Car body plants need a six-axis arm that carries a spot welding gun to any joint on a body shell. It works three shifts a day beside other arms, among weld spatter and the odd water leak. It is delivered on its stand, with gun and supply lines fitted, and works from a control cabinet that is ordered apart. Every axis must hold its load when the power fails, and an overrun must end at a solid stop. Upkeep has to fit into planned stops. The arm is the same for every line, but guns and stands differ and are ordered in lots of some tens.

| Target | Value |
|---|---|
| Yearly volume | 1,500 |
| Payload at the tool flange | 210 kg, centred 250 mm in front of it and 200 mm off its axis |
| Reach, first axis to wrist centre | 2,655 mm |
| Speed, axes 1 to 6 | 95, 90, 95, 120, 120, 190 °/s |
| Turn about the upright axis | ±180° |
| Repeatability | ±0.5 mm |
| Mass of the arm, without gun and stand | 1,400 kg at most |
| Floor plate | 900 × 900 mm at most |
| Arm's mounting face | 600 mm above the floor, to suit the fixtures |
| Tool flange | ISO 9409-1-160-6-M10 |
| Electrode force, on 5 bar air | 3.5 kN at least |
| Electrode opening | 45 mm at least |
| Electrode caps | ISO 5821, 16 mm |
| Supplies | 400 V, air at 5 to 6 bar, water at 3 bar |
| Protection | IP54 |
| Cost to make the arm | 30,000 dollars at most |

# The design

**What 210 kg does at full stretch**

The links are 312 mm from the upright axis to the shoulder, 1,075 mm to the elbow, and 1,280 mm forward and 225 mm up to the wrist centre. With the lower arm 76° forward, reach is 312 + 1,075 sin 76° + √(1,280² + 225²) = 2,655 mm.

I estimate 170 kg for the lower arm, 200 for the elbow, 70 for the forearm and 100 for the wrist. At full reach, with the tool pointing forward, they and the load put about 12,200 N·m on the shoulder (J2). The elbow (J3) carries 9.81 × (210 × 1.82 + 100 × 1.3 + 70 × 0.7) ≈ 5,500 N·m.

**Taking weight off the shoulder**

A large motor gives 30 N·m. Through 265:1, 12,200 N·m would need 46 N·m just to stand still. Even to take half of that, a counterweight 0.6 m behind the shoulder would weigh 6,100 / (9.81 × 0.6) ≈ 1,040 kg, three quarters of what the whole arm may.

So a spring balancer pulls on a 190 mm crank at the root of the lower arm. Three nested springs of about 125 N/mm together pull 12 kN with the arm upright and 33 kN at full reach, where 33 kN × 0.19 m ≈ 6,300 N·m. The can swings on two pins between cheeks of the turret.

**Motors at the elbow**

Each wrist motor weighs about 12.5 kg. Three at the wrist would add 37.5 × 9.81 × 1.3 ≈ 480 N·m to J3, which has only 100 to spare. They therefore sit on the elbow and drive three concentric shafts through the forearm: the outer one turns J4, the middle one J5 and the inner one J6. The price is a differential wrist. J4 also turns the other two trains, and J5 turns that of J6; the controller makes up for it.

**Six drives from two motors**

The cost aim decides this: three equal large motors and three equal small ones, not six types. All have holding brakes and absolute encoders. Cycloidal reducers with their own main bearings are bought; plain gear trains would show their backlash at 2.7 m. Ratings allow for 80% efficiency.

| Axis | Ratio | Needed, N·m | Rated, N·m | Speed at 4,000 rpm |
|---|---|---|---|---|
| J1 | 210 | acceleration only | 4,900 | 114°/s |
| J2 | 265 | 7,100, besides the balancer's share | 6,360 | 91°/s |
| J3 | 236 | 5,500 | 5,600 | 102°/s |
| J4 | 152 | 1,140 | 1,400 | 158°/s |
| J5 | 152 | 1,140 | 1,360 | 158°/s |
| J6 | 103 | 410 | 800 | 233°/s |

J2's worst place is not full reach but 30° to 45° forward, where the balancer's lever is still short. At J1 the stretched arm has about 3,600 kg m², so 12,000 N·m of peak torque brings it to speed in half a second.

**Links that let the forearm swing past**

A forked lower arm would catch the forearm. Ours stands on one side and bows outward, which gives J3 249° of travel. It is a hollow ductile iron casting with 12 mm walls; turret and wrist are ductile iron too.

Elbow and forearm are aluminium A356, since at full reach each kilogram at the elbow costs J2 10 N·m, and each in the forearm about 17. The forearm tube is 148 mm across with a 12 mm wall. About 4,300 N·m at its root, on a section modulus of 161 cm³, gives 27 MPa.

The base is grey iron, which is cheap to cast, and its weight loads no axis. At 1,500 a year, a pattern or core box costs little per arm, while welded boxes would need their labour every time. The castings ask for draft, even walls, and about 3 mm of stock on machined faces. The stand changes from line to line, so it is welded from cut plate and its top is milled flat afterwards.

**A full turn and a solid stop**

A fixed stop has width, so it would end the turn short of ±180°. Here a tongue on the turret pushes a swinging stop aside until that meets a screw head, at 181° either way. Two springs bring it back to the middle. Two polyurethane buffers end J3's travel. In a runaway at full speed the stop's post is meant to bend or a buffer to be crushed, and that part is then replaced.

**A gun that finds the sheet**

Weld current from a transformer on the floor would need heavy cables over every joint. The transformer rides on the gun instead, and its thinner primary cable climbs the arm.

A 100 mm cylinder gives π/4 × 100² × 0.5 ≈ 3.9 kN at 5 bar. The electrodes open 50 mm, and 10 mm more stroke takes up cap wear. The gun's body floats 10 mm on two posts, so that the fixed electrode settles on the sheet without bending it. The fixed arm is copper, cooled through channels in its flanks, and four stays lead its force into the gun's cheeks, past the transformer's terminal. A laminate disc, sleeved screws and ceramic dowels keep weld current out of the robot.

Gun plates are cut from aluminium sheet, brackets from steel. Neither needs tools of its own, which suits small lots.

**Cables and hoses**

Everything enters at a plate on the back of the base and rises through a 100 mm pipe in the hollow J1 reducer. The motor harness then loops past shoulder and elbow in one 52 mm sleeve. Weld power, water and air run outside it in a second one, so that the lines that wear most can be changed alone. A light gallows on the forearm holds the last loop clear of the wrist. One pattern of sheet clamp serves all twelve places.

**Building and servicing it**

The stand comes first. J1 reducer, turret and base are joined on the bench and set on it, followed by the J1 motor, J2 reducer, lower arm and J2 motor. The balancer is built under a press and pinned in. The elbow comes with its forearm and shafts; then the wrist slides onto the splines, and the remaining motors follow. The gun is built apart and goes on as a unit.

Balancer pins and gun posts have grease nipples. Worn caps twist off their tapers. A pair of gauge holes at each axis lets its encoder be set again after a motor change.

**Check against the brief**

Three changes called for below aren't in the model yet: it still has the balancer with the weaker springs, and it has no fixed stops at J4 to J6 and no gasket under the elbow's socket panel.

- Payload: J4 to J6 meet it in torque; the tilting load on the main bearings of J4 and J5 is to be tested. J3 is to be tested: 5,500 of its 5,600 N·m leave little for gallows and hoses, which that sum leaves out. J2 is missed as a continuous rating: with the lower arm 30° to 45° forward and the tool stretched out, it needs 7,100 N·m, against 6,360 from its motor and 7,000 for its reducer. The motor holds that with 27 of its 30 N·m, but lifts it only on overload, within the 15,000 peak. The balancer can't be released as it is: its springs must pull at least (7,100 − 6,360) / 0.12 ≈ 6.2 kN more throughout, as their lever is only about 0.12 m at 30° forward, and that leaves nothing for gallows, hoses or masses guessed too low. Springs, can, rod, pins and cheeks have to be worked out again for the final pull, and J2 for an arm that carries nothing and for one that leans right back with its load held forward, where the springs add to the load.
- Reach: met, 2,655 mm.
- Speed: motors and ratios give it on all axes, J2 with hardly any margin. Under full load it is to be tested: lifting at full speed takes 14 kW at J2 and 11 at J3 from motors of 5.5 kW, so it can only last for short moves.
- Turn: met, ±180° with the stop at 181°.
- Repeatability: to be tested.
- Mass: met by estimate, 1,240 kg.
- Floor plate: met, 780 mm square. Mounting face: met, 600 mm.
- Tool flange and caps: met, with six M10 on a 160 mm circle, a 100 mm pilot and 16 mm caps.
- Electrode force and opening: met, 3.9 kN and 50 mm.
- Supplies: met for air, water and the transformer's 400 V. The motors take 200 V, which the control cabinet must provide.
- IP54: to be tested; gears and motors are closed by lip seals, O-rings or gaskets, but the socket panel at the elbow has none in the model and needs a gasket.
- Holding without power: to be tested at the worst pose.
- Solid stops: J1 to J3 have them, but what they bear in a runaway at full speed is to be tested. Missed at J4 to J6, which have none and rely on the controller's limits. Before release each needs a fixed stop, which at J4 and J6 takes half of their ±360° but nothing that the brief asks. What these stops must bear has to be worked out.
- Yearly volume, and upkeep within planned stops: to be tested.
- Three shifts a day among spatter: not shown. The motors' mean load over a weld cycle and the life of reducers, balancer springs and cables have to be worked out, and the sleeves tried under spatter.
- Cost: not costed. Two motor sizes, castings and the common clamp serve it.

Known weak spots: with gun and lines fitted, the controller must keep the axes to what the loops allow. A few thick places in the castings, such as the rim round the J2 motor, the turret's right trunnion boss and the base's corners, are fed through thinner metal, so the first castings must be cut open.

design.py (build123d, millimetres) builds the pieces and their assembly, and ends with product, the parts list, where each made piece names the folder of its shop programs. Its other words: bodies: what moves as one, the first standing still; joins: how the copies of a body hold; joints: a tree, each at 0 in the pose drawn; stops: copies that meet at the end of a range; loops: pins that close a linkage; couples: gears, screws, belts and cables; followers: pushed along until they touch; springs: their two ends; cables: drawn only; order: each copy with the way it comes from, and how far; show: about six seconds of the product at work; stands: false if it is held, hung or bolted down; mounted: what a wall, door or bench holds; pushed: stays until it is moved on; yearly: how many are made in a year; spec: the ratings, loads, sizes and flows of such a product; drives: what moves each axis; tools: tool points with their payload; tolerances: datums, sizes and fits that matter, by piece. Part 1 of 7:

FILE: design.py
"""Six-axis spot welding robot, 210 kg payload, 2,655 mm reach, on its riser, with gun and dress pack."""

from functools import cache
from math import atan2, cos, degrees, hypot, pi, radians, sin, sqrt, tan
from typing import NamedTuple

from build123d import *


# Each link has a frame of its own, on the axis that carries it: x forward, y to the robot's left, z up.
FACING_FRONT = Plane((0, 0, 0), x_dir=(0, 1, 0), z_dir=(1, 0, 0)).location
FACING_BACK = Plane((0, 0, 0), x_dir=(0, -1, 0), z_dir=(-1, 0, 0)).location
FACING_LEFT = Plane((0, 0, 0), x_dir=(1, 0, 0), z_dir=(0, 1, 0)).location
FACING_RIGHT = Plane.XZ.location
OVER = Rot(180, 0, 0)


def front(x, y, z):
    return Pos(x, y, z) * FACING_FRONT


def back(x, y, z):
    return Pos(x, y, z) * FACING_BACK


def left(x, y, z):
    return Pos(x, y, z) * FACING_LEFT


def right(x, y, z):
    return Pos(x, y, z) * FACING_RIGHT


def up(z):
    return Pos(0, 0, z)


def down(z):
    return Pos(0, 0, z) * OVER


def spin(angle):
    return Rot(0, 0, angle)


def polar(radius, angle, about=(0, 0)):
    return about[0] + radius * cos(radians(angle)), about[1] + radius * sin(radians(angle))


def on_circle(d, angles, about=(0, 0)):
    return tuple(polar(d / 2, angle, about) for angle in angles)


def circle_of(count, d, first=0):
    return on_circle(d, [first + k * 360 / count for k in range(count)])


def three_groups(d):
    """Twenty-four holes in three groups, between the cranks of a reducer."""
    return on_circle(d, [group + (k - 3.5) * 13.5 for group in (90, 210, 330) for k in range(8)])


def corners_of(width, height):
    return tuple((u * width / 2, v * height / 2) for u in (-1, 1) for v in (-1, 1))


CENTRE = ((0, 0),)
PITCH = {3: 0.5, 4: 0.7, 5: 0.8, 6: 1, 8: 1.25, 10: 1.5, 12: 1.75, 14: 1.5, 16: 2, 20: 2.5, 33: 2, 36: 2}
TAP_DRILL = {3: 2.5, 4: 3.3, 5: 4.2, 6: 5, 8: 6.8, 10: 8.5, 12: 10.2, 14: 12.5, 16: 14, 20: 17.5, 33: 31, 36: 34}
CLEARANCE = {3: 3.2, 4: 4.5, 5: 5.5, 6: 6.6, 8: 9, 10: 11, 12: 13.5, 16: 17.5, 20: 22}
CAP_HEAD = {3: (5.5, 2.5), 4: (7, 3), 5: (8.5, 4), 6: (10, 5), 8: (13, 6), 10: (16, 8), 12: (18, 10), 16: (24, 14), 20: (30, 17)}  # ISO 4762: head, key
WASHER = {6: (6.4, 12, 1.6), 8: (8.4, 16, 1.6), 10: (10.5, 20, 2), 12: (13, 24, 2.5)}  # ISO 7089, 300 HV: bore, outside, thickness
STOCK = 3  # left on cast faces that are machined
CORE_WALL = 6  # the least metal between a blind hole and a cored room
LEAD = 0.8  # lead-in of seats and spigots
PLAY = 0.06  # comes off a spigot or a shaft that slides in
SEAT_PLAY = 0.04  # on a milled seat for the spigot of a bought motor or reducer
TIGHT = 0.02  # on a shaft where a bearing is pressed on
SHIM = 0.5  # behind each mitre gear; its thickness is picked at assembly to set the mesh
THIN, THICK = 3.04, 6.35  # steel sheet of covers and of brackets
BEND_RADIUS = {THIN: 4, THICK: 8}


def shrunk(d):
    """A seat on which a gear is shrunk: a thousandth over its bore."""
    return round(1.001 * d, 2)


class Holes(NamedTuple):
    """Drilled from a face whose z points out of the metal."""

    face: Location
    points: tuple
    d: float
    depth: float
    tap: float = 0
    tap_depth: float = 0
    flat: bool = False
    reamed: bool = False
    fine: float = 0

    @property
    def pitch(self):
        return self.fine or PITCH[self.tap]


class Seat(NamedTuple):
    """Milled out above a floor: round, d across, from a cast hole or round a boss that stays."""

    floor: Location
    d: float
    height: float
    hole: float = 0
    boss: float = 0
    fit: bool = False


class Pad(NamedTuple):
    """Milled flat above a floor: a rectangle."""

    floor: Location
    width: float
    length: float
    height: float = STOCK


class Key(NamedTuple):
    """DIN 6885 A, with the depths of its seat in the shaft and of its way in the hub."""

    width: float
    height: float
    length: float
    in_shaft: float
    in_hub: float


def tapped(face, points, d, length, through=False):
    return Holes(face, points, TAP_DRILL[d], length + (0 if through else 3 * PITCH[d]), d, length, flat=through)


class Bolts(NamedTuple):
    """Cap screws across a joint face whose z points to their heads; sunk: the depth of their counterbores. On aluminium and copper they have washers."""

    face: Location
    points: tuple
    d: int
    length: float
    grip: float
    sunk: float = 0
    washers: bool = False

    @property
    def under_head(self):
        return self.grip + (WASHER[self.d][2] if self.washers else 0)

    def on(self, place):
        return self._replace(face=place * self.face)

    def taps(self, through=0):
        return tapped(self.face, self.points, self.d, through or self.length - self.under_head + 2 * PITCH[self.d], bool(through))

    def holes(self):
        sinks = [Holes(self.face * up(self.grip + self.sunk), self.points, (WASHER[self.d][1] if self.washers else CAP_HEAD[self.d][0]) + 1, self.sunk, flat=True)] if self.sunk else []
        return sinks + ([Holes(self.face * up(self.grip), self.points, CLEARANCE[self.d], self.grip + 0.5)] if self.grip else [])

    def places(self):
        return [self.face * Pos(u, v, self.under_head) for u, v in self.points]


def port(face, depth):
    """M10 x 1, for the taper thread of a grease plug or a hose nipple (DIN 3852)."""
    return Holes(face, CENTRE, 9, depth, 10, 12, fine=1)


def dowel_holes(face, points, d, depth):
    return Holes(face, points, d, depth, reamed=True)


def datum(face):
    """The two links of each axis have one each. A gauge with two pins goes into both at the axis' zero, to master its encoder."""
    return dowel_holes(face, CENTRE, 6, 10)


class Motor(NamedTuple):
    """A servo motor: its flange lies on z = 0, its shaft points to -z and its sockets to -y."""

    name: str
    flange: float
    body: float
    length: float
    pilot: float
    shaft: float
    shaft_length: float
    core: float
    bearing: tuple  # outside, width
    key: Key
    end_screw: int
    o_ring: tuple
    bolts: Bolts

    @property
    def key_z(self):
        return self.key.length / 2 + 10 - self.shaft_length

    @property
    def power_socket(self):
        return right(0, -self.body / 2 - 14, self.length - 26)

    @property
    def brake_socket(self):
        return right(0, -self.body / 2 - 4, BRAKE_LENGTH - 20)

    @property
    def cover_bolts(self):
        return Bolts(up(self.length), circle_of(4, self.body - 8, 22.5), 4, 16, END_COVER - 4.5, 4.5)

    @property
    def bearing_z(self):
        return 4, self.length - 8 - self.bearing[1]

    @property
    def encoder_seat(self):
        return up(self.length + END_COVER)

    def draw_bolt(self, length, grip):
        return Bolts(down(-self.shaft_length), CENTRE, self.end_screw, length, grip)


class Reducer(NamedTuple):
    """A cycloidal reducer with its main bearings and output seal; the output faces +z."""

    name: str
    case: tuple  # where it starts, then (diameter, where that ends)
    inlet: float
    carrier: float
    rear: float
    out: float
    bore: float
    pocket: tuple
    bearings: tuple  # bore, width, and where each starts
    o_ring: tuple
    case_bolts: Bolts
    carrier_bolts: Bolts

    @property
    def spigot(self):
        return self.o_ring[0] - 2

    @property
    def seal(self):
        return (self.carrier - PLAY, self.carrier + 24, 9) if self.carrier > 200 else (self.carrier - PLAY, self.carrier + 11, 6)

    @property
    def seal_floor(self):
        return self.case[-1][1] - self.seal[2]


# ---------------------------------------------------------------- axes
RISER_HEIGHT = 600
SHOULDER_X, SHOULDER_Z = 312, 670
ARM_LENGTH = 1075
ELBOW_OFFSET = 225
FOREARM_LENGTH = 1280
FLANGE_X = 235
POSE = {"J1": 0, "J2": -28, "J3": 27, "J4": 0, "J5": 91, "J6": 0}  # from the lower arm upright, forearm and flange axis level
TRAVEL = {"J1": (-180, 180), "J2": (-60, 76), "J3": (-170, 79), "J4": (-360, 360), "J5": (-125, 125), "J6": (-360, 360)}

# ---------------------------------------------------------------- motors and reducers
KEY_10, KEY_8, KEY_6 = Key(10, 8, 36, 5, 3.3), Key(8, 7, 20, 4, 3.3), Key(6, 6, 14, 3.5, 2.8)
PILOT_LENGTH, BRAKE_LENGTH, END_COVER, ENCODER_WIDTH, ENCODER_HEIGHT = 5, 70, 12, 88, 34
LARGE = Motor("AC servo motor 5.5 kW 30 N m 4000 rpm 200 V with 90 V holding brake and shaft seal", 174, 170, 195, 114.3, 35, 70, 92, (72, 17), KEY_10, 10, (116, 3), Bolts(up(0), circle_of(4, 200, 45), 12, 35, 18))
SMALL = Motor("AC servo motor 2.7 kW 12 N m 4000 rpm 200 V with 90 V holding brake and shaft seal", 130, 126, 185, 110, 24, 45, 66, (52, 15), KEY_8, 8, (112, 2.5), Bolts(up(0), circle_of(4, 145, 45), 8, 25, 12))
ENCODER_BOLTS = Bolts(up(0), circle_of(4, 80, 45), 4, 10, 3)
GASKET, GASKET_SQUEEZED, GASKET_BORE = 1, 0.8, 62  # under the cap
ENCODER_PORT = right(0, -ENCODER_WIDTH / 2, 15)
ENCODER_SOCKET = ENCODER_PORT * up(6)
CAP_WALL, PORT_D, ENCODER_D, EAR_THICK, EAR_Z, ENCODER_TOP = 2.5, 16, 38, 1.6, 6, 28
EAR_BOLTS = Bolts(up(EAR_Z), circle_of(2, 48), 3, 8, EAR_THICK)
TAIL_D, TAIL_SPIGOT, HUB_LENGTH = 12, 8, 20  # the encoder's hub is drawn against the shoulder of the rotor's tail
HUB_BOLT = Bolts(up(TAIL_SPIGOT), CENTRE, 3, 20, HUB_LENGTH - TAIL_SPIGOT)

J1_REDUCER = Reducer("hollow cycloidal reducer 37:1, 4900 N m, with main bearings", (-10, (410, 0), (490, 36), (424, 100)), 376, 380, 4, 112, 116, (152, 42), (344, 22, 10, 66), (412, 4),
                     Bolts(down(0), on_circle(450, (*range(20, 181, 20), 214, 222, 240)), 16, 150, 120, STOCK), Bolts(up(112), circle_of(16, 320), 16, 55, 30, 3))
J2_REDUCER = Reducer("cycloidal reducer 265:1, 7000 N m, with main bearings and input gear", (-85, (346, -15), (360, 0), (424, 28)), 296, 300, -80, 37, 0, (38, -30), (266, 22, -74, -6), (362, 4),
                     Bolts(up(0), circle_of(24, 398), 12, 35, 15, 13), Bolts(up(37), three_groups(240), 16, 65, 40))
J3_REDUCER = Reducer("cycloidal reducer 236:1, 5600 N m, with main bearings and input gear", (-80, (256, -15), (268, 0), (325, 55)), 232, 236, -75, 65, 0, (38, -35), (212, 20, -69, 23), (270, 3),
                     Bolts(up(0), circle_of(16, 298), 12, 65, 42, 13), Bolts(up(65), three_groups(196), 12, 55, 35))
J4_REDUCER = Reducer("hollow cycloidal reducer 59:1, 1600 N m, with main bearings", (-28, (170, -10), (176, 0), (220, 36), (184, 58)), 156, 160, -26, 66, 60, (60, 0), (138, 14, -20, 25), (178, 3),
                     Bolts(up(0), circle_of(16, 202, 11.25), 8, 55, 36), Bolts(up(66), circle_of(12, 140, 15), 10, 45, 30))
J5_REDUCER = Reducer("cycloidal reducer 75:1, 1600 N m, with main bearings", (0, (220, 18), (176, 48)), 44, 160, 6, 58, 42, (42, 10), (140, 10, 10, 24), (178, 3),
                     Bolts(down(18), circle_of(16, 202, 11.25), 8, 25, 9.5, 8.5), Bolts(up(58), on_circle(140, range(-115, 116, 23)), 10, 35, 22, 2))
J6_REDUCER = Reducer("flat cycloidal reducer 63:1, 800 N m, with crossed roller bearing for 1600 N m of tilt", (-40, (84, -16), (150, 0), (194, 17)), 20.1, 140, -13, 24, 0, (22, 9), (100, 16, -11), (152, 3),
                     Bolts(up(0), circle_of(12, 174, 15), 8, 20, 8.5, 8.5), Bolts(up(24), circle_of(12, 122, 15), 8, 20, 10.5, 8.5))
RATIO = {"J1": 37, "J2": 265, "J3": 236, "J4": 59, "J5": 75, "J6": 63}

# ---------------------------------------------------------------- riser and base
RISER_TOP, RISER_FOOT, RISER_BOX, RISER_PLATE, RISER_WALL, RISER_RIB, RIB_SPACING = 700, 780, 530, 31.75, 12.7, 70, 320
RISER_FACED = 30  # the top plate, once it is welded on and milled flat
RISER_CLEAR = RISER_HEIGHT - RISER_PLATE - RISER_FACED
ANCHOR_HOLES = Holes(up(RISER_PLATE), corners_of(690, 690) + circle_of(4, 690), CLEARANCE[20], RISER_PLATE + 0.5)
BASE_HALF, BASE_REAR, BASE_TOP, BASE_RIM, BASE_WALL, BASE_BOX, BASE_DRAFT, BASE_LAND = 325, -490, 170, 222, 13, 215, 1.2, 180
BASE_SEAT_UNDER = 118  # underside of the ring that carries the J1 reducer


def base_flank(x, half, z):
    """On the drafted left side of the base."""
    return left(x, half - (z + STOCK) * tan(radians(BASE_DRAFT)), z) * Rot(BASE_DRAFT, 0, 0)


BASE_BOLTS = Bolts(up(0), on_circle(750, [corner + side for corner in (45, 135, 225, 315) for side in (-5, 5)]), 20, 65, 40, STOCK)
JACK_HOLES = tapped(up(43), on_circle(700, (32, 148, 212, 328, 58, 122, 238, 302)), 10, 43, True)
BASE_DOWELS = ((230, 230), (-230, -230))
PANEL_FACE, PANEL_OUTLINE = back(BASE_REAR, 0, 86), (418, 160, 10)
PANEL_GASKET, PANEL_GASKET_SQUEEZED = 2, 1.7
PANEL = PANEL_FACE * up(PANEL_GASKET_SQUEEZED)
PANEL_BOLTS = Bolts(up(0), corners_of(396, 120) + corners_of(200, 140) + ((0, -70), (0, 70)), 6, 20, THICK)
# A cast wall parts the hose joints from the sockets, and their bay drains through the floor
PARTITION, PARTITION_DEPTH, WINDOW_HALF, WINDOW_HIGH = (118, 130), 90, 178, 58
WINDOWS = [(-WINDOW_HALF, PARTITION[0], -WINDOW_HIGH, WINDOW_HIGH, 10), (PARTITION[1], WINDOW_HALF, -WINDOW_HIGH, WINDOW_HIGH, 10)]
BAY_DRAIN = Holes(Pos(-445, -158) * down(0), CENTRE, 8, BASE_WALL + 1)
SOCKET_SHELL = 36  # each socket's contacts lie in a closed shell behind the plate
SOCKET_BOLTS = Bolts(up(0), corners_of(32, 103), 4, 10, 5)  # Han 16 B bulkhead housing
SOCKETS = [Pos(u, 0, THICK) for u in (-152, -92, 92)]  # motor power, encoders, weld power
UNIONS = [Pos(152, v, THICK) for v in (-40, 0, 40)]  # air, water flow, water return
BATTERY_BOLTS = Bolts(up(0), corners_of(88, 88), 4, 10, 5)
EARTH_BOLT = Bolts(up(0), CENTRE, 6, 8, 2)  # on bare metal
RELIEF_X, RELIEF_Z, RELIEF_Y = -235, 85, 66  # a rib inside the base, where the cables are clamped before they twist
RELIEF_CLAMPS = [Pos(RELIEF_X, side * RELIEF_Y) * down(RELIEF_Z) * spin(-90) for side in (1, -1)]
PLATE_EARTH, RISER_EARTH = Pos(-122, 0) * down(0), Pos(-336, 262) * spin(90)
BASE_EARTHS = [Pos(-290, 0) * down(140), base_flank(-455, BASE_BOX, 35) * spin(-90)]
J1_OUTLET = port(Pos(0, -100, J1_REDUCER.out), 24)  # in the reducer's carrier; a hose takes the spent grease to a plug in the base's wall
OUTLET_PLUG = port(base_flank(0, BASE_HALF, 60), 31)._replace(tap_depth=30, flat=True)
BASE_TOOLING = tapped(up(BASE_TOP), ((282, -105), (282, 105), (-300, -120), (-300, 120)), 10, BASE_WALL, True)  # it is screwed down through these
BASE_EYE_HOLES = tapped(up(BASE_LAND), corners_of(250, 570), 20, 32)  # for four M20 lifting eyes
BASE_PADS = ((134, BASE_HALF + 3, 158), (-445, BASE_BOX + 3, 125))  # upright, on the right side: x, how far out, top
BASE_SIDE_HOLES = [*[tapped(face, corners_of(184, 105), 10, 20, True) for face in (left(-4, BASE_HALF, 88), right(-4, -BASE_HALF, 88))],
                   *[tapped(right(x, -out, top), ((0, -20), (0, -68)), 8, 12) for x, out, top in BASE_PADS]]  # for transport brackets and the air unit
# The turret's tongue pushes the swing stop aside until this meets a screw's head, at 181 degrees either way.
# Two springs on its tail bring it back to the middle, so that the tongue always meets it square.
# Its sleeve cushions an overrun at teaching speed. In a runaway the steel post bends, and the stop is replaced.
STOP_PIVOT = Pos(-395, 0, BASE_TOP + 2)
STOP_CRANK, STOP_SWING, STOP_FOOT, STOP_HUB, TONGUE_REACH, TONGUE_WIDTH, TONGUE_ROOT = 75, 50, 80, 70, 362, 36, 56
STOP_POST, STOP_SLEEVE_D, STOP_COLLAR, STOP_TOP = 40, 60, 80, 124
STOP_PIN_D, STOP_PIN_DEPTH, STOP_PIN_HEAD, STOP_COLUMN = 50, 100, 10.5, 88
STOP_PIN = STOP_PIVOT * up(-STOP_PIN_DEPTH)
STOP_BOLT = Bolts(up(0), CENTRE, 16, 150, 124, STOP_PIN_DEPTH + STOP_HUB + STOP_PIN_HEAD - 124)
STOP_SCREWS = Bolts(STOP_PIVOT * up(-2), tuple(polar((STOP_FOOT + CAP_HEAD[20][0]) / 2, side * (STOP_SWING + 90), polar(STOP_CRANK, side * STOP_SWING)) for side in (-1, 1)), 20, 30, 0)
STOP_TAIL, TAIL_THICK, ANCHOR_D, ANCHOR_NECK = 72, 14, 6, 24
TAIL_ANCHORS, BASE_ANCHORS = (tuple((x, side * y) for side in (-1, 1)) for x, y in ((-60, 12), (-76, 108)))  # from the pivot
TAIL_ANCHOR_HOLES = Holes(up(TAIL_THICK), TAIL_ANCHORS, ANCHOR_D, TAIL_THICK + 1)
RETURN_SPRING = (16, 1.5, 26, 64)  # outside, wire, active coils, free length over its hooks; 0.56 N/mm
RETURN_SPANS = [Vector(*tail) - Vector(*base) for tail, base in zip(TAIL_ANCHORS, BASE_ANCHORS)]
RETURN_FITTED = RETURN_SPANS[0].length - ANCHOR_D
RETURN_SPRINGS = [STOP_PIVOT * Plane((*base, ANCHOR_NECK), z_dir=span).location * up(ANCHOR_D / 2) for base, span in zip(BASE_ANCHORS, RETURN_SPANS)]
POST_GUARD = Pos(-440, 0, BASE_TOP) * spin(90)
POST_GUARD_BOLTS = Bolts(up(0), ((-142, 0), (142, 0)), 8, 16, THIN)

# ---------------------------------------------------------------- J1 and turret
SKIRT_Z, SKIRT_D, DECK_Z, DECK = 262, 570, 385, 20
DECK_PADS, DECK_PAD_THICK, DECK_PAD_UNDER = [right(x, -316, 370) for x in (-120, 105)], 30, DECK_Z - 34  # for the transport brackets
J1_SEAT = down(SKIRT_Z)
J1_LOW_BOLTS = Bolts(up(0), on_circle(450, (0, 20, 40, 60, 78, 102)), 16, 45, 19, 17)  # from below, where barrel and motor cover the deck; the last two stand clear of the pinion
J1_MODULE, J1_PINION_TEETH, J1_GEAR_TEETH, J1_GEAR_Z, J1_FACE = 2.5, 24, 136, 280, 25
J1_MOTOR_Y, J1_MOTOR_Z = -J1_MODULE * (J1_PINION_TEETH + J1_GEAR_TEETH) / 2, 495
J1_MOTOR = Pos(0, J1_MOTOR_Y, J1_MOTOR_Z) * spin(-90)
J1_MOTOR_LAND = 158  # as far as a cutter reaches under the barrel
J1_GEAR_BOLTS = Bolts(up(0), circle_of(6, 166), 8, 35, J1_FACE)
J1_BEARING_Z, PIPE_D, PIPE_BORE = 335, 110, 100
PINION_BEARING_Z = 326  # a 6011 C3 carries the long pinion just above its teeth
PIPE_BOLTS = Bolts(up(J1_REDUCER.out), circle_of(4, 134, 45), 6, 16, 8)
BARREL_D, BARREL_Y, RIM_Y, J2_MOTOR_Y = 460, 30, -200, -140
J2_AXIS = left(SHOULDER_X, 0, SHOULDER_Z)
J2_SEAT = J2_AXIS * up(BARREL_Y)
J2_MOTOR = right(SHOULDER_X, J2_MOTOR_Y, SHOULDER_Z)
TRUNNION_X, TRUNNION_Z, BALANCER_Y, CHEEK_OUT, CHEEK, TRUNNION_BOSS = -315, 695, 155, 215, 22, 34
LEFT_CHEEK, RIGHT_CHEEK = BALANCER_Y + CHEEK_OUT, BALANCER_Y - CHEEK_OUT
TRUNNIONS = [left(TRUNNION_X, LEFT_CHEEK, TRUNNION_Z), right(TRUNNION_X, RIGHT_CHEEK, TRUNNION_Z)]
REAR_WALL_FOOT, REAR_WALL_TOP = 245, 660  # the rear wall rises along the left cheek to its boss: y where it starts, z where it ends
BRACE_RIBS, BRACE_RIB, BRACE_FOOT = (80, 120), 22, 284  # two ribs run on under the deck to the left cheek, clear of the swing stop: angles, thickness, lowest z
CHEEK_LINING = 10  # inside the left cheek, round its boss
TRUNNION_BOLTS = Bolts(up(0), circle_of(4, 70, 45), 8, 20, 5, 7)
BUFFER_RADIUS, BUFFER_HEIGHT, FRONT_STOP, REAR_STOP = 266, 16, 131, -62
BUFFERS = [Pos(SHOULDER_X, -11, SHOULDER_Z) * Rot(0, angle, 0) * up(BUFFER_RADIUS) * Rot(0, way, 0) for angle, way in ((FRONT_STOP, -90), (REAR_STOP, 90))]
MOTOR_GUARD = right(SHOULDER_X + 153, RIM_Y, SHOULDER_Z)
MOTOR_GUARD_BOLTS = Bolts(up(0), ((0, -40), (0, 40)), 8, 16, THIN)
SIDE_COVER = right(-180, RIGHT_CHEEK, 600)
SIDE_COVER_BOLTS = Bolts(up(0), ((-45, -135), (55, -135), (-45, 130), (55, 130)), 8, 16, THIN)
DECK_HOLES = tapped(up(DECK_Z), ((-185, -275), (175, -280), (110, 300), (-215, 300), (-40, 322), (312, -222)), 10, DECK, True)  # it is screwed down through these
SKIRT_HOLES = tapped(down(SKIRT_Z + 1), on_circle(544, range(130, 231, 10)), 8, 22, True)  # for the dogs of a limit switch
RIB_Y, RIB_TOP, CHEEK_RIM = RIGHT_CHEEK - 26, 806, ((60, 530), (-335, 785))
RIB_HOLES = Holes(right(0, RIB_Y - 2, 783), ((-260, 0), (-210, 0), (-70, 0), (-20, 0)), 8.5, RIGHT_CHEEK - RIB_Y + CHEEK + 3)
PAD_RISE = 2.5
CHEEK_PADS = [(left(x, LEFT_CHEEK + PAD_RISE, z), size, points) for x, z, size, points in (
    (-112, 554, (88, 46, 10), ((-25, 4), (25, 4))), (-228, 488, (26, 70, 12), ((0, -20), (0, 20))), *[(x, 381, (84, 28, 6), ((-26, 5), (0, 5), (26, 5))) for x in (-205, 55)])]
TIE_PLATE, TIE_PLATE_EDGE, TIE_X = right(0, RIGHT_CHEEK, 0), 457, 50  # the J1 and J2 cables are tied to it
TIE_PLATE_BOLTS = Bolts(up(0), ((40, 640), (40, 590)), 10, 20, THIN)
WEB_HOLES = TIE_PLATE_BOLTS.on(TIE_PLATE).taps(CHEEK)
REAR_BRACKET = back(-256, 185, 432) * spin(-90)  # the dress pack is tied to it
REAR_BRACKET_BOLTS = Bolts(up(0), ((19, 0), (35, 0)), 6, 16, THIN)
TURRET_PLUGS = [port(right(0, J1_MOTOR_Y - 68, 412), 26), port(Pos(SHOULDER_X, -85, SHOULDER_Z + 231), 26)]

# ---------------------------------------------------------------- balancer, along z from its trunnions
CRANK = 190
PIN_D, BUSH_D, BUSH_LENGTH, PIN_SEAL, EYE_WIDTH, EYE_RADIUS, EYE_LENGTH = 40, 50, 20, 4, 50, 38, 68
BUSH_SEAT = BUSH_LENGTH + PIN_SEAL
CAN_D, CAN_WALL, CAN_BACK, CAN_FRONT, CAN_MOUTH, CAN_BOSS, CAN_NOSE = 300, 10, -195, 300, 256, 179, 363
CAN_BOSSES = [left(0, CAN_BOSS, 0), right(0, -CAN_BOSS, 0)]
CAN_FEET, CAN_FOOT_REACH = [spin(angle) * front(0, 0, -45) for angle in (-35, 35)], 178
CAN_BOLTS = Bolts(up(CAN_FRONT), circle_of(8, 278, 22.5), 10, 35, 16)
CAP_BOLTS = Bolts(down(CAN_BACK), circle_of(4, 130, 45), 8, 16, 4, 8)
ROD_LENGTH, PISTON_THICK, SPRING_SEAT, GUIDE_D, SPRING_PILOT = 607, 25, 295, 20, 108
SPRINGS = {"outer": (252, 26, 7, 540), "inner": (192, 21, 9, 530), "core": (142, 16, 12.5, 550)}  # outside, wire, active coils, free length; of alternate hands
CRANK_X, CRANK_Z = polar(CRANK, 180 - POSE["J2"], (SHOULDER_X, SHOULDER_Z))
BALANCER_SPAN = hypot(CRANK_X - TRUNNION_X, CRANK_Z - TRUNNION_Z)
SPRING_FITTED = SPRING_SEAT - (BALANCER_SPAN - ROD_LENGTH + PISTON_THICK)
SPRING_STOCK = 0.2  # ground off each end

# ---------------------------------------------------------------- lower arm
HUB_RADIUS, HUB_Y, HEAD_RADIUS, HEAD_Y, ARM_OUT, ARM_WALL = 212, 62, 158, 225, 305, 12
HUB_OUT, HUB_SLOPE = 228, 12  # the outer face at the axis, and how it leans
HUB_FLOOR, HEAD_FLOOR, POCKET_FLOOR, POCKET_ANGLES = 107, 265, 82, (-100, -40, 20)
HUB = left(0, 0, 0)
HEAD = left(0, 0, ARM_LENGTH)
HUB_FACE = left(0, HUB_OUT, 0) * Rot(-HUB_SLOPE, 0, 0)
CRANK_PIN, CRANK_PIN_LENGTH = left(-CRANK, 108, 0), 100
CRANK_BOLTS = Bolts(up(CRANK_PIN_LENGTH), circle_of(3, 60), 6, 16, 6)
ARM_DISH = 14  # inside each bolt circle
LUG_RIBS = ((262, 160), (872, 266))  # inside, behind the lugs of J2 and J3: z, and y of the crest
HUB_RELIEF, HEAD_RELIEF = 196, 160  # cast clear of the carriers
ARM_PLUGS = [port(left(70, HUB_FLOOR - ARM_DISH, 30), 32), port(left(25, HEAD_FLOOR - 4, ARM_LENGTH + 52), 42)]
ARM_BOSSES = tapped(left(0, ARM_OUT + 4, 0), tuple((x, -z) for x, z in ((142, 860), (157, 620), (160, 380), (-26, 860), (-24, 620), (-26, 380))), 10, ARM_WALL + 5, True)
RIM_BOSSES = tapped(HUB_FACE * up(PAD_RISE), on_circle(382, (-50, 10, 70)), 8, 14)  # where the hub's ribs meet its rim
LUG_PAD = right(0, HUB_Y, 0) * spin(63.5)  # between the two lugs, for a limit switch
LUG_PAD_HOLES = [tapped(LUG_PAD * up(rise), ((radius, -half), (radius, half)), 8, ARM_WALL + rise + 1, True) for radius, half, rise in ((268, 16, 8), (322, 28, 0))]

# ---------------------------------------------------------------- elbow and forearm
RING_Y, RING_D, J3_MOTOR_Y = 165, 390, -50
J3_SEAT = left(0, RING_Y, 0)
J3_MOTOR = right(0, J3_MOTOR_Y, 0)
STOP_HOLES = tapped(J3_SEAT * up(-2), on_circle(362, range(90, 241, 15)), 10, 24, True)  # for movable stops
J3_MOTOR_BOLTS, J3_MOTOR_FLANGE = LARGE.bolts._replace(length=45), 30  # over two diameters of thread in the aluminium
# The ends of a sector, cast on the ring, meet the buffers of a lug on the lower arm, one degree beyond each end of J3's travel.
LUG_WIDTH, LUG_RADIUS, ELBOW_BUFFER_D, ELBOW_BUFFER_HEIGHT = 64, 191, 50, 40
ELBOW_BUFFERS = [face(side * LUG_WIDTH / 2, RING_Y + 1.5 + ELBOW_BUFFER_D / 2, ARM_LENGTH - LUG_RADIUS) for face, side in ((front, 1), (back, -1))]
SECTOR, SECTOR_HALF = J3_SEAT * spin(270 - sum(TRAVEL["J3"]) / 2), 179 - (TRAVEL["J3"][1] - TRAVEL["J3"][0]) / 2
SECTOR_SECTION = [(320, -30), (444, -30, 5), (444, 38, 5), (372, 50, 8), (340, 50, 4), (340, -6), (320, -6)]
CASE_BACK, CASE_FRONT, CASE_RIGHT, CASE_LEFT, CASE_BOTTOM, CASE_TOP = 90, 230, -160, 138, -95, 375
GUSSET_Y, GUSSET_TOP, GUSSET_RADIUS = (90, 150), 228, 20  # under the J4 motor, it blends the gear case's back into the ring, over a cored pocket
FOREARM_AXIS = front(0, 0, ELBOW_OFFSET)
WRIST_MODULE, WRIST_CENTRES, WRIST_FACE = 2, 100, 20
WRIST_STAGE = {"J4": (45, 28, 72, 168), "J5": (128, 33, 67, 141), "J6": (217, 38, 62, 118)}  # motor's angle, pinion's and gear's teeth, x of the teeth
WRIST_MOTOR = {axis: back(CASE_BACK, *polar(WRIST_CENTRES, stage[0], (0, ELBOW_OFFSET))) * spin(0 if axis == "J4" else 90) for axis, stage in WRIST_STAGE.items()}
ROOT_D, ROOT_SPIGOT, TUBE_D, TUBE_WALL, BELL_D, BELL_X = 290, 190, 148, 12, 222, 992
FOREARM_BOLTS = Bolts(up(CASE_FRONT), circle_of(12, 255, 15), 12, 45, 20, washers=True)
FOREARM_O_RING = (192, 3)
FOREARM_PADS, PAD_HEIGHT = (470, 740), 88
FOREARM_PLUGS = [port(back(-TUBE_D / 2, 0, 905), TUBE_WALL + 6)._replace(tap_depth=TUBE_WALL + 3), port(right(0, -TUBE_D / 2 - 8, 905), TUBE_WALL + 14)]
ELBOW_PLUGS = [*[port(right(150, CASE_RIGHT - 7, z), 38) for z in (280, 135)], port(back(-167, 96, 0), 38)]
BELLY_PLUG = port(Pos(161, 60, -125) * Rot(0, 152.6, 0), 16)._replace(tap_depth=15)  # drains the wiring room
ELBOW_BOSSES = [right(x, CASE_RIGHT - out - PAD_RISE, z) for x, out, z in ((CASE_BACK + 11, 7, 345), (CASE_BACK + 11, 7, 122), (122, -1, -83))]  # for the user's cable ties
ELBOW_PANEL = front(CASE_FRONT - 3, -40, -5)
ELBOW_PANEL_BOLTS = Bolts(up(0), corners_of(164, 100), 6, 12, THIN)
TIE_HOLES = port(back(CASE_BACK + 8, -88, -5), 16)._replace(points=((0, -28), (0, 28)), tap_depth=15)  # it is screwed down through these; plugs then shut the wiring room
ROD_START, ROD_END, J5_TUBE_END, J4_TUBE_END, J4_TUBE_START, J5_BEARING_X, J4_BEARING_X = 105, 1087, 1078, 950, 165, 169, 220
SPLINE_MODULE, SPLINE_TEETH, SPLINE_LENGTH, SPLINE_RELIEF, SPLINE_PLAY = 1.25, {"J4": 40, "J5": 26}, 20, 16, 0.02  # the wrist slides onto the two tubes
BULKHEAD_X, BULKHEAD = 872, 16  # keeps the J4 reducer's grease out of the tube
SEAL_RING_D, SEAL_RING_LENGTH, SEAL_RINGS = 65, 28, (J4_BEARING_X + 18, BULKHEAD_X - 2)  # hardened tracks for the two lips
ROD_D, ROD_BUSHES = 20, (590, J5_TUBE_END - 22)  # they keep the J6 rod from whirling, and oil its hardened journals for life: 0.06 MPa m/s, of the 1.6 they bear
KEEPER_BOLTS = Bolts(down(J4_BEARING_X), circle_of(3, 102), 6, 12, 1.6)  # their washers keep the bearing in its seat
GROMMET_AT, GROMMET_D = Pos(160, -100, CASE_BOTTOM), 40

# ---------------------------------------------------------------- wrist
WRIST_AXIS = front(0, 0, 0)
J4_SEAT = WRIST_AXIS * up(BELL_X - FOREARM_LENGTH)
NECK_D, NECK_BACK, WRIST_BARREL_D, BARREL_END, J5_FACE = 104, -227, 110, 60, -75
NECK_FLANGE, BARREL_FLANGE = -192, -46  # the backs of the two flanges, where the carriers' screws bear
INDEX_PAD = tapped(right(-210, -92, 0), tuple((0, v) for v in (-45, -30, 30, 45)), 5, 8)
QUILL_BEARINGS, STUB_BEARINGS, WAVE_SPRING = (-222, -139), (-192, -42), 3  # the rear bearing locates the quill, and a spring preloads the front one
J5_MITRE, J6_MITRE = (72, 30, 62, 56, 35, KEY_6, 24), (44, 15, 28, 24, 13, None, 22)  # pitch circle, front, back, hub, bore, key, teeth
# A J6 mitre has a hexagon for its bore (110 MPa at the peak of 40 N m), and a screw and washer draw it against its shim
MITRE_FLATS, MITRE_CORNERS = J6_MITRE[4] + TIGHT, 14.9
MITRE_BOLT = Bolts(down(J6_MITRE[1] + 0.3), CENTRE, 6, 12, 1.9)
J5_SEAT = left(0, -128, 0)
J5_COVER_BOLTS = Bolts(down(0), circle_of(8, 174), 5, 16, 8, 8)
J5_COVER_O_RING = (154, 2.5)
J5_COVER_PLUG = port(down(-16), 14)
J6_SEAT = front(192, 0, 0)
HAND_PLUG = port(Pos(156, -30, 92), 19)._replace(tap_depth=16)  # grease outlet
TRAIN_TEETH, TRAIN_Y, TRAIN_FACE = 29, 72, 14
TRAIN_STEP = WRIST_MODULE * TRAIN_TEETH
TRAIN = left(0, 0, 0)
TRAIN_WALL, TRAIN_FLOOR, TRAIN_RIM, TRAIN_RADIUS, SNOUT_D, SNOUT_END, SNOUT_SLEEVE_D = 62, 70, 98, 52, 55, 32, 60
SNOUT_O_RING, COVER_CORD, COVER_GROOVE = (58, 2.5), 2, (35.3, 38.7)  # the groove's radii
TRAIN_LONG_BOLTS = Bolts(up(TRAIN_WALL), on_circle(86, (-90, -45, 45, 90), (2 * TRAIN_STEP, 0)), 6, 55, TRAIN_RIM - TRAIN_WALL + THICK)
TRAIN_COVER_BOLTS = Bolts(up(TRAIN_RIM), on_circle(86, (110, 180, 250)) + ((50, -43), (50, 43)), 6, 16, THICK)
SPINDLE_BOLT = Bolts(up(85.5), CENTRE, 8, 16, 2.5)
IDLER_BOSS, IDLER_SEAT, IDLER_RACE = TRAIN_Y - 1.1, 22, 25  # the idler runs on needles under its teeth, between a thrust washer and its pin's head
TOOL_BOLTS = Bolts(down(0), circle_of(6, 160), 10, 25, 12, 13, washers=True)  # ISO 9409-1-160-6-M10
TOOL_DOWEL, TOOL_PILOT, TOOL_RIM = on_circle(160, (30,)), 100, 200  # ISO 9409-1-160-6-M10

# ---------------------------------------------------------------- gun, below the flange face
ADAPTER, INSULATOR, GUN_PLATE, GUN_CHEEK, GUN_HALF, CHEEK_TOP, GUN_BOTTOM = 25, 3, 19.05, 15.88, 80, -115, -365
PLATE_TOP = -ADAPTER - INSULATOR
GUN_TOP = PLATE_TOP - GUN_PLATE
ELECTRODE_X, CLAMP_Z, CLAMP_HEIGHT, CLAMP_HALF, UPPER_TIP, LOWER_TIP = -80, -530, 64, 25, -789, -839
FOOT_SEAT, FOOT_Z, FOOT_SOLE, GUN_ARM = -871, -880, -908, 31.75
SPARE_LOAD, GUN_KG = 140, 85
SECONDARY_Z = -385
# The adapter stays on the flange. The gun goes onto its two dowels as a unit, and is screwed on from below, outside the cheeks
ADAPTER_D, ADAPTER_RECESS = 275, 132
# No metal bridges this joint, so that no weld current goes through the robot: a laminate disc lies in it, the screws have collared sleeves, and the dowels are ceramic
BOLT_SLEEVE_HOLE, BOLT_COLLAR = 12.5, 3
GUN_BOLTS = Bolts(down(-ADAPTER), on_circle(250, [side + angle for side in (90, 270) for angle in (-25, 0, 25)]), 10, 50, INSULATOR + GUN_PLATE + BOLT_COLLAR, washers=True)
GUN_DOWELS, GUN_DOWEL_REACH = on_circle(250, (0, 180)), 12.5  # into a blind hole on either side
DOWEL_SLOT, DOWEL_SLOT_FLOOR = (12, 10 + TIGHT), Pos(*GUN_DOWELS[1], PLATE_TOP - GUN_DOWEL_REACH - 1)  # the gun plate's rear one is a slot, which takes up the error in their distance
GUN_SIDES = [left(0, GUN_HALF, 0), right(0, -GUN_HALF, 0)]


def on_both_sides(*points):
    """Points (x, z) of the gun, as each cheek's joint face has them."""
    return [(side, tuple((x, way * z) for x, z in points)) for side, way in zip(GUN_SIDES, (-1, 1))]


# Equaliser: the gun's body floats on two posts. While the electrodes close, a short cylinder carries its weight, so that the fixed one rises to the sheet
FLOAT, POST_X, POST_Y, POST_SEAT, SLIDE_HALF, SLIDE_TOP, SLIDE_BOTTOM = 10, 22, 46, 6, 40, -144, -244
POST_POINTS = ((POST_X, -POST_Y), (POST_X, POST_Y))
# Each post has a flange on six screws, and two bumpers that end the float: under its shoulder, and on the cap that keeps the body on
POST_FLANGE_D, POST_FLANGE, POST_NECK, BUMPER, POST_CAP = 88, 12, 58, 4, 7.94
POST_SHOULDER, POST_END = SLIDE_TOP + FLOAT + BUMPER, SLIDE_BOTTOM - BUMPER
POST_BOLTS = Bolts(up(GUN_TOP), circle_of(6, 72), 8, 20, GUN_PLATE - 10, 10, washers=True)
POST_CAP_BOLT = Bolts(down(POST_END), CENTRE, 12, 35, POST_CAP)
EQUALISER_X, EQUALISER_STROKE, LINK = -62, 15, 12.7  # the float lies in the middle of the stroke, so that the piston never strikes
EQUALISER_LENGTH, EQUALISER_CLOSED = 49 + EQUALISER_STROKE, 57 + EQUALISER_STROKE  # ISO 21287, bore 63: barrel, and to the end of the rod drawn in
EQUALISER_BOLTS = Bolts(Pos(EQUALISER_X, 0, GUN_TOP), corners_of(56.5, 56.5), 8, 25, GUN_PLATE - 10, 10, washers=True)  # ISO 21287, bore 63
LINK_BOLTS = Bolts(up(SLIDE_TOP), ((POST_X - 12, 0), (POST_X + 24, 0)), 10, 35, LINK)
LINK_ROD_BOLT = Bolts(Pos(EQUALISER_X, 0) * down(SLIDE_TOP + LINK), CENTRE, 10, 25, LINK)
SLIDE_MIDDLE = (SLIDE_TOP + SLIDE_BOTTOM) / 2
SLIDE_BOLTS = [Bolts(*side, 8, 35, GUN_CHEEK, washers=True) for side in on_both_sides(*[(POST_X + x, SLIDE_MIDDLE + z) for x, z in corners_of(63, 76)])]
SLIDE_DOWELS = on_both_sides((POST_X - 30, SLIDE_MIDDLE), (POST_X + 30, SLIDE_MIDDLE))
SLIDE_PORTS = [port(side * Pos(*points[0]), 16) for side, points in on_both_sides((POST_X, SLIDE_MIDDLE))]
TRANSFORMER_BOLTS = [Bolts(*side, 12, 35, GUN_CHEEK, washers=True) for side in on_both_sides(*[(88, -z) for z in range(168, 280, 37)])]
SHELF_MIDDLE = GUN_BOTTOM + GUN_PLATE / 2
SHELF_BOLTS = [Bolts(*side, 8, 35, GUN_CHEEK, washers=True) for side in on_both_sides((ELECTRODE_X - 22, SHELF_MIDDLE), (ELECTRODE_X + 22, SHELF_MIDDLE))]
SHELF_DOWELS = on_both_sides((ELECTRODE_X - 44, SHELF_MIDDLE), (ELECTRODE_X + 44, SHELF_MIDDLE))
CYLINDER_BOLTS = Bolts(Pos(ELECTRODE_X, 0) * down(GUN_BOTTOM + GUN_PLATE), corners_of(89, 89), 10, 35, GUN_PLATE, washers=True)  # ISO 15552, bore 100
# The fixed arm is the earthed pole. Four spigoted stays lead its force into the cheeks, past the transformer's terminal
STAYS, STAY_D, STAY_SPIGOT, NUT = on_both_sides((25, -408), (20, -456)), 36, 20, 10.8
STAY_WASHER_D, STAY_WASHER = 30, 6  # DIN 7349, which spans the spigot's seat in the cheek
STAY_BOLTS = Bolts(left(0, -GUN_HALF - GUN_CHEEK, 0), STAYS[0][1], 12, 220, 2 * (GUN_HALF + GUN_CHEEK) + STAY_WASHER)
GUN_ARM_BOLTS = Bolts(down(SECONDARY_Z), ((106, 0), (138, 0), (170, 0)), 12, 70, 52, washers=True)
SHUNT_WIDTH, SHUNT_THICK, SHUNT_Y, LUG_REACH, CLAMP_WING = 40, 15, -50, 32, 20
SHUNT_BOLT = Bolts(up(0), CENTRE, 10, 35, SHUNT_THICK, washers=True)
TERMINAL, CLAMP_TERMINAL = Pos(78, SHUNT_Y) * down(SECONDARY_Z), Pos(0, SHUNT_Y)  # both ends lie level, so that the shunt bends flatwise
VALVE_BOLTS = Bolts(up(GUN_TOP), ((165, -80), (190, -80)), 6, 30, GUN_PLATE, washers=True)
HOSE_PLATE_BOLTS = Bolts(up(PLATE_TOP), ((158, -40), (158, 40)), 8, 20, THICK)

# ---------------------------------------------------------------- clamps and brackets: a sleeve runs along a clamp's y
SLEEVE_D, CLAMP_WIDE, CLAMP_HIGH = 52, 60, 49  # a clamp squeezes its sleeve oval
CLAMP_BOLTS = Bolts(up(0), ((-52, 0), (52, 0)), 6, 10, THIN)
FOOT_BOLTS = Bolts(up(0), ((44, -13), (44, 13)), 8, 20, THICK)
WIDE_FOOT_BOLTS = FOOT_BOLTS._replace(points=((44, -22), (44, 22)))
CHEEK_PLATE = left(20, LEFT_CHEEK, 470)
CHEEK_PLATE_BOLTS = Bolts(up(0), ((0, -25), (0, 25)), 8, 20, THICK)
CHEEK_PLATE_CLAMP = Pos(130, -20) * OVER * spin(90)
STAND_CLAMP = back(0, 0, 102) * spin(90)
TURRET_STAND = left(-110, LEFT_CHEEK, 470) * spin(-90)
ARM_STANDS = [left(112, ARM_OUT, 425), left(-18, ARM_OUT, 720)]
ARM_CLAMPS = [HUB_FACE * Pos(85, -240), left(75, ARM_OUT, 790)]
ARM_COVER = left(75, ARM_OUT, 565)
ARM_COVER_BOLTS = Bolts(up(0), corners_of(112, 170), 6, 12, THIN)
HARNESS_BRACKET = left(215, CASE_LEFT, 265) * spin(180)
HARNESS_BRACKET_CLAMP = front(THICK, 0, 100)
DRESS_BRACKET = Pos(215, 80, CASE_TOP) * spin(180)
DRESS_BRACKET_CLAMP = front(THICK, -215, 35) * spin(90)
BRACKET_TAPS = [WIDE_FOOT_BOLTS.on(place).taps() for place in (HARNESS_BRACKET, DRESS_BRACKET)]
DRESS_PLATE = right(160, CASE_RIGHT - PAD_RISE, 0)
DRESS_PLATE_BOLTS = Bolts(up(0), corners_of(66, 110), 8, 20, THICK)
DRESS_PLATE_CLAMP = Pos(255, 70, THICK) * spin(-90)
HOSE_PLATE_CLAMP = Pos(203, 0, PLATE_TOP + THICK)
GALLOWS = Pos(FOREARM_PADS[0], 0, ELBOW_OFFSET + PAD_HEIGHT)
GALLOWS_BOLTS = Bolts(up(0), ((-32, 0), (32, 0)), 8, 20, THICK)
GALLOWS_TUBE, GALLOWS_WALL, GALLOWS_HEIGHT, GALLOWS_REACH, GALLOWS_TURN, BRACE_Z, BRACE_ANGLE, BRACE = 20, 2.5, 360, 650, -6, 186, 30, 12

# ---------------------------------------------------------------- the links as they stand
GROUND = spin(-90)
BASE = GROUND * up(RISER_HEIGHT)
TURRET = BASE * spin(POSE["J1"])
ARM = TURRET * Pos(SHOULDER_X, 0, SHOULDER_Z) * Rot(0, POSE["J2"], 0)
ELBOW = ARM * up(ARM_LENGTH) * Rot(0, POSE["J3"], 0)
FOREARM = ELBOW * FOREARM_AXIS
WRIST = ELBOW * Pos(FOREARM_LENGTH, 0, ELBOW_OFFSET) * Rot(POSE["J4"], 0, 0)
HAND = WRIST * Rot(0, POSE["J5"], 0)
GUN = HAND * Pos(FLANGE_X, 0, 0) * Rot(0, -90, 0) * spin(-POSE["J6"])
CAN = TURRET * Pos(TRUNNION_X, BALANCER_Y, TRUNNION_Z) * Rot(0, degrees(atan2(CRANK_X - TRUNNION_X, CRANK_Z - TRUNNION_Z)), 0)
ROD = CAN * up(BALANCER_SPAN)
TEETH_ON = {"J4": 0, "J5": 32, "J6": 29}  # the tooth of each shaft's gear, counted from its key, that is in mesh
SHAFT = {axis: FOREARM * spin(stage[0] + TEETH_ON[axis] * 360 / stage[2]) for axis, stage in WRIST_STAGE.items()}
MOTOR = {"J1": TURRET * J1_MOTOR, "J2": TURRET * J2_MOTOR, "J3": ELBOW * J3_MOTOR, **{axis: ELBOW * seat for axis, seat in WRIST_MOTOR.items()}}
SIZE = {axis: SMALL if axis in WRIST_STAGE else LARGE for axis in POSE}
ROTOR = {"J1": MOTOR["J1"] * spin(180 / J1_PINION_TEETH), "J2": MOTOR["J2"], "J3": MOTOR["J3"],
         **{axis: FOREARM * spin(stage[0]) * Pos(WRIST_CENTRES, 0) * down(CASE_BACK) * spin(180 + 180 / stage[1]) for axis, stage in WRIST_STAGE.items()}}
REDUCER = {"J1": J1_REDUCER, "J2": J2_REDUCER, "J3": J3_REDUCER, "J4": J4_REDUCER, "J5": J5_REDUCER, "J6": J6_REDUCER}
CASE = {"J1": TURRET * J1_SEAT, "J2": TURRET * J2_SEAT, "J3": ELBOW * J3_SEAT, "J4": FOREARM * up(BELL_X), "J5": HAND * J5_SEAT, "J6": HAND * J6_SEAT}
FLANGE_THICK = FLANGE_X - J6_SEAT.position.X
CARRIER = {"J1": BASE * J1_SEAT, "J2": ARM * HUB * up(BARREL_Y), "J3": ARM * HEAD * up(RING_Y), "J4": WRIST * J4_SEAT, "J5": WRIST * J5_SEAT, "J6": GUN * down(FLANGE_THICK)}
SPINDLES = [HAND * TRAIN * Pos(x, 0) for x in (0, 2 * TRAIN_STEP)]
IDLER = HAND * TRAIN * Pos(TRAIN_STEP, 0)


# ================================================================ features
def outline(*corners):
    """A sketch through corners (u, v); a third number rounds a corner or, if negative, chamfers it."""
    points, cuts = [Vector(c[0], c[1]) for c in corners], []
    for k, corner in enumerate(corners):
        here, size = points[k], corner[2] if len(corner) > 2 else 0
        before, after = (points[k - 1] - here).normalized(), (points[(k + 1) % len(points)] - here).normalized()
        half = radians(before.get_angle(after)) / 2
        reach = size / tan(half) if size > 0 else -size
        middle = here + (before + after).normalized() * (size / sin(half) - size) if size > 0 else None
        cuts.append((here + before * reach, middle, here + after * reach))
    edges = []
    for (start, middle, end), following in zip(cuts, cuts[1:] + cuts[:1]):
        if (end - start).length > 1e-6:
            edges.append(Edge.make_line(start, end) if middle is None else Edge.make_three_point_arc(start, middle, end))
        if (following[0] - end).length > 1e-6:
            edges.append(Edge.make_line(end, following[0]))
    face = Face(Wire(edges))
    return face if face.normal_at().Z > 0 else -face


def oblong(u0, u1, v0, v1, corner=0):
    return outline((u0, v0, corner), (u1, v0, corner), (u1, v1, corner), (u0, v1, corner))


def centred(width, height, corner=0):
    return oblong(-width / 2, width / 2, -height / 2, height / 2, corner)


def octagon(flats):
    return centred(flats, flats, -flats * (1 - tan(pi / 8)) / 2)


def hexagon(flats):
    return outline(*circle_of(6, flats / cos(pi / 6)))


def disc(d, u=0, v=0):
    return Pos(u, v) * Face(Wire.make_circle(d / 2))


def kidney(radius, width, first, span):
    with BuildSketch(mode=Mode.PRIVATE) as slot:
        with BuildLine(mode=Mode.PRIVATE):
            arc = CenterArc((0, 0), radius, first, span)
        SlotArc(arc, width)
    return slot.sketch.face()


def stepped(start, *steps, bore=0, lead=LEAD):
    """The section (diameter, z) of a stepped shaft or sleeve with chamfered ends."""
    corners, z = [], start
    for d, end in steps:
        corners += [(d, z), (d, end)]
        z = end
    inner = -lead if bore else 0
    return [(bore, start, inner), (*corners[0], -lead), *corners[1:-1], (*corners[-1], -lead), (bore, z, inner)]


def turned(section, place=Location(), mode=Mode.ADD):
    """Revolves a section of corners (diameter, z) about the z of place."""
    with BuildPart(mode=Mode.PRIVATE) as body:
        revolve(FACING_RIGHT * outline(*[(c[0] / 2, *c[1:]) for c in section]), Axis.Z)
    add(place * body.part, mode=mode)


def slab(sketch, start, end, place=Location(), edge=0, draft=0, mode=Mode.ADD):
    """Extrudes a sketch along the z of place. edge rounds both rims, or with draft the far one."""
    with BuildPart(mode=Mode.PRIVATE) as body:
        extrude(up(start) * sketch, end - start, taper=draft)
        if edge:
            rims = body.faces().filter_by(Plane.XY).sort_by(Axis.Z)
            fillet(rims[-1].edges() + ([] if draft else rims[0].edges()), edge)
    add(place * body.part, mode=mode)


def side_slab(sketch, y0, y1, edge=0, mode=Mode.ADD):
    """Extrudes a side view (x, z) across the link."""
    slab(sketch, -y1, -y0, FACING_RIGHT, edge, mode=mode)


def blend(builder, radius):
    """Fillets the seam that the last feature made."""
    fillet(builder.edges(Select.NEW), radius)


def cutters(f):
    """What a seat, a pad or a set of holes takes away."""
    with BuildPart(mode=Mode.PRIVATE) as cutter:
        if isinstance(f, Pad):
            slab(centred(f.width, f.length, 10), 0, f.height)
        elif isinstance(f, Seat):
            outer = [(f.d, f.height - LEAD), (f.d + 2 * LEAD, f.height)] if f.fit and not f.boss else [(f.d, f.height)]
            inner = [(f.boss - 2 * LEAD, f.height), (f.boss, f.height - LEAD)] if f.fit and f.boss else [(f.boss, f.height)]
            turned([(f.boss, 0), (f.d, 0), *outer, *inner])
        else:
            mouth = [(f.tap, 0), (f.tap, -f.tap_depth), (f.d, -f.tap_depth)] if f.tap else [(f.d, 0)]
            turned(list(dict.fromkeys([(0, 0), *mouth, (f.d, -f.depth), (0, -f.depth - (0 if f.flat else 0.3 * f.d))])))
    return [f.face * Pos(u, v) * cutter.part for u, v in f.points] if isinstance(f, Holes) else [f.floor * cutter.part]


def machine(*features):
    """Cuts the seats and pads, then the holes."""
    for kinds in ((Seat, Pad), Holes):
        if tools := [tool for f in features if isinstance(f, kinds) for tool in cutters(f)]:
            add(tools, mode=Mode.SUBTRACT)


def bosses_behind(*blind_holes):
    """Takes a boss for each hole out of a cored room."""
    for holes in blind_holes:
        for u, v in holes.points:
            slab(disc(holes.tap + 3 * CORE_WALL, u, v), -holes.depth - 0.3 * holes.d - CORE_WALL, 0, holes.face, edge=3, mode=Mode.SUBTRACT)


def folded(thickness, width, path):
    """A strip, width along y, bent along a path (x, z); the metal lies to the left of the path."""
    points, radius = [Vector(*p) for p in path], BEND_RADIUS[thickness]
    ways = [(b - a).normalized() for a, b in zip(points, points[1:])]
    near, far = [], []
    for point, before, after in zip(points, ways[:1] + ways, ways + ways[-1:]):
        turn = before.cross(after).Z
        other = point + Vector(0, 0, 1).cross(before + after) * (thickness / (1 + before.dot(after)))
        near.append((point.X, point.Y, radius + thickness * (turn > 0) if turn else 0))
        far.append((other.X, other.Y, radius + thickness * (turn < 0) if turn else 0))
    side_slab(outline(*near, *far[::-1]), -width / 2, width / 2)


def hat(inside, high, foot):
    half = inside / 2
    return (-half - foot, 0), (-half, 0), (-half, high), (half, high), (half, 0), (half + foot, 0)


def upright(high, foot=58):
    return (0, high), (0, 0), (foot, 0)


BACKLASH = 0.12


def gap_angle(module, count, radius, backlash):
    """Half the angle between two involute teeth of 20 degrees, at a radius."""
    pitch = module * count / 2
    roll = sqrt(max(radius / (pitch * cos(radians(20))), 1) ** 2 - 1)
    return degrees((pi * module / 2 + backlash) / (2 * pitch) + roll - atan2(roll, 1) - (tan(radians(20)) - radians(20)))


def tooth_gap(module, count, backlash=BACKLASH):
    pitch = module * count / 2
    root, tip = pitch - 1.25 * module, pitch + 1.1 * module

    def flank(radius, side):
        return Vector(*polar(radius, side * gap_angle(module, count, radius, backlash)))

    low = max(pitch * cos(radians(20)), root)
    edges = [Edge.make_three_point_arc(*[flank(low + (tip - low) * k, side) for k in (0, 0.45, 1)]) for side in (-1, 1)]
    edges += [Edge.make_line(flank(radius, -1), flank(radius, 1)) for radius in (root, tip)]
    edges += [Edge.make_line(flank(root, side), flank(low, side)) for side in (-1, 1) if low > root]
    return Face(Wire(edges))


def teeth(module, count, start, end, backlash=BACKLASH):
    """Cuts spur teeth into a turned blank; one tooth points along x."""
    gap = Solid.extrude(up(start) * tooth_gap(module, count, backlash), (0, 0, end - start))
    add([spin((k + 0.5) * 360 / count) * gap for k in range(count)], mode=Mode.SUBTRACT)


def spline_bore(count):
    return SPLINE_MODULE * (count - 1.6)
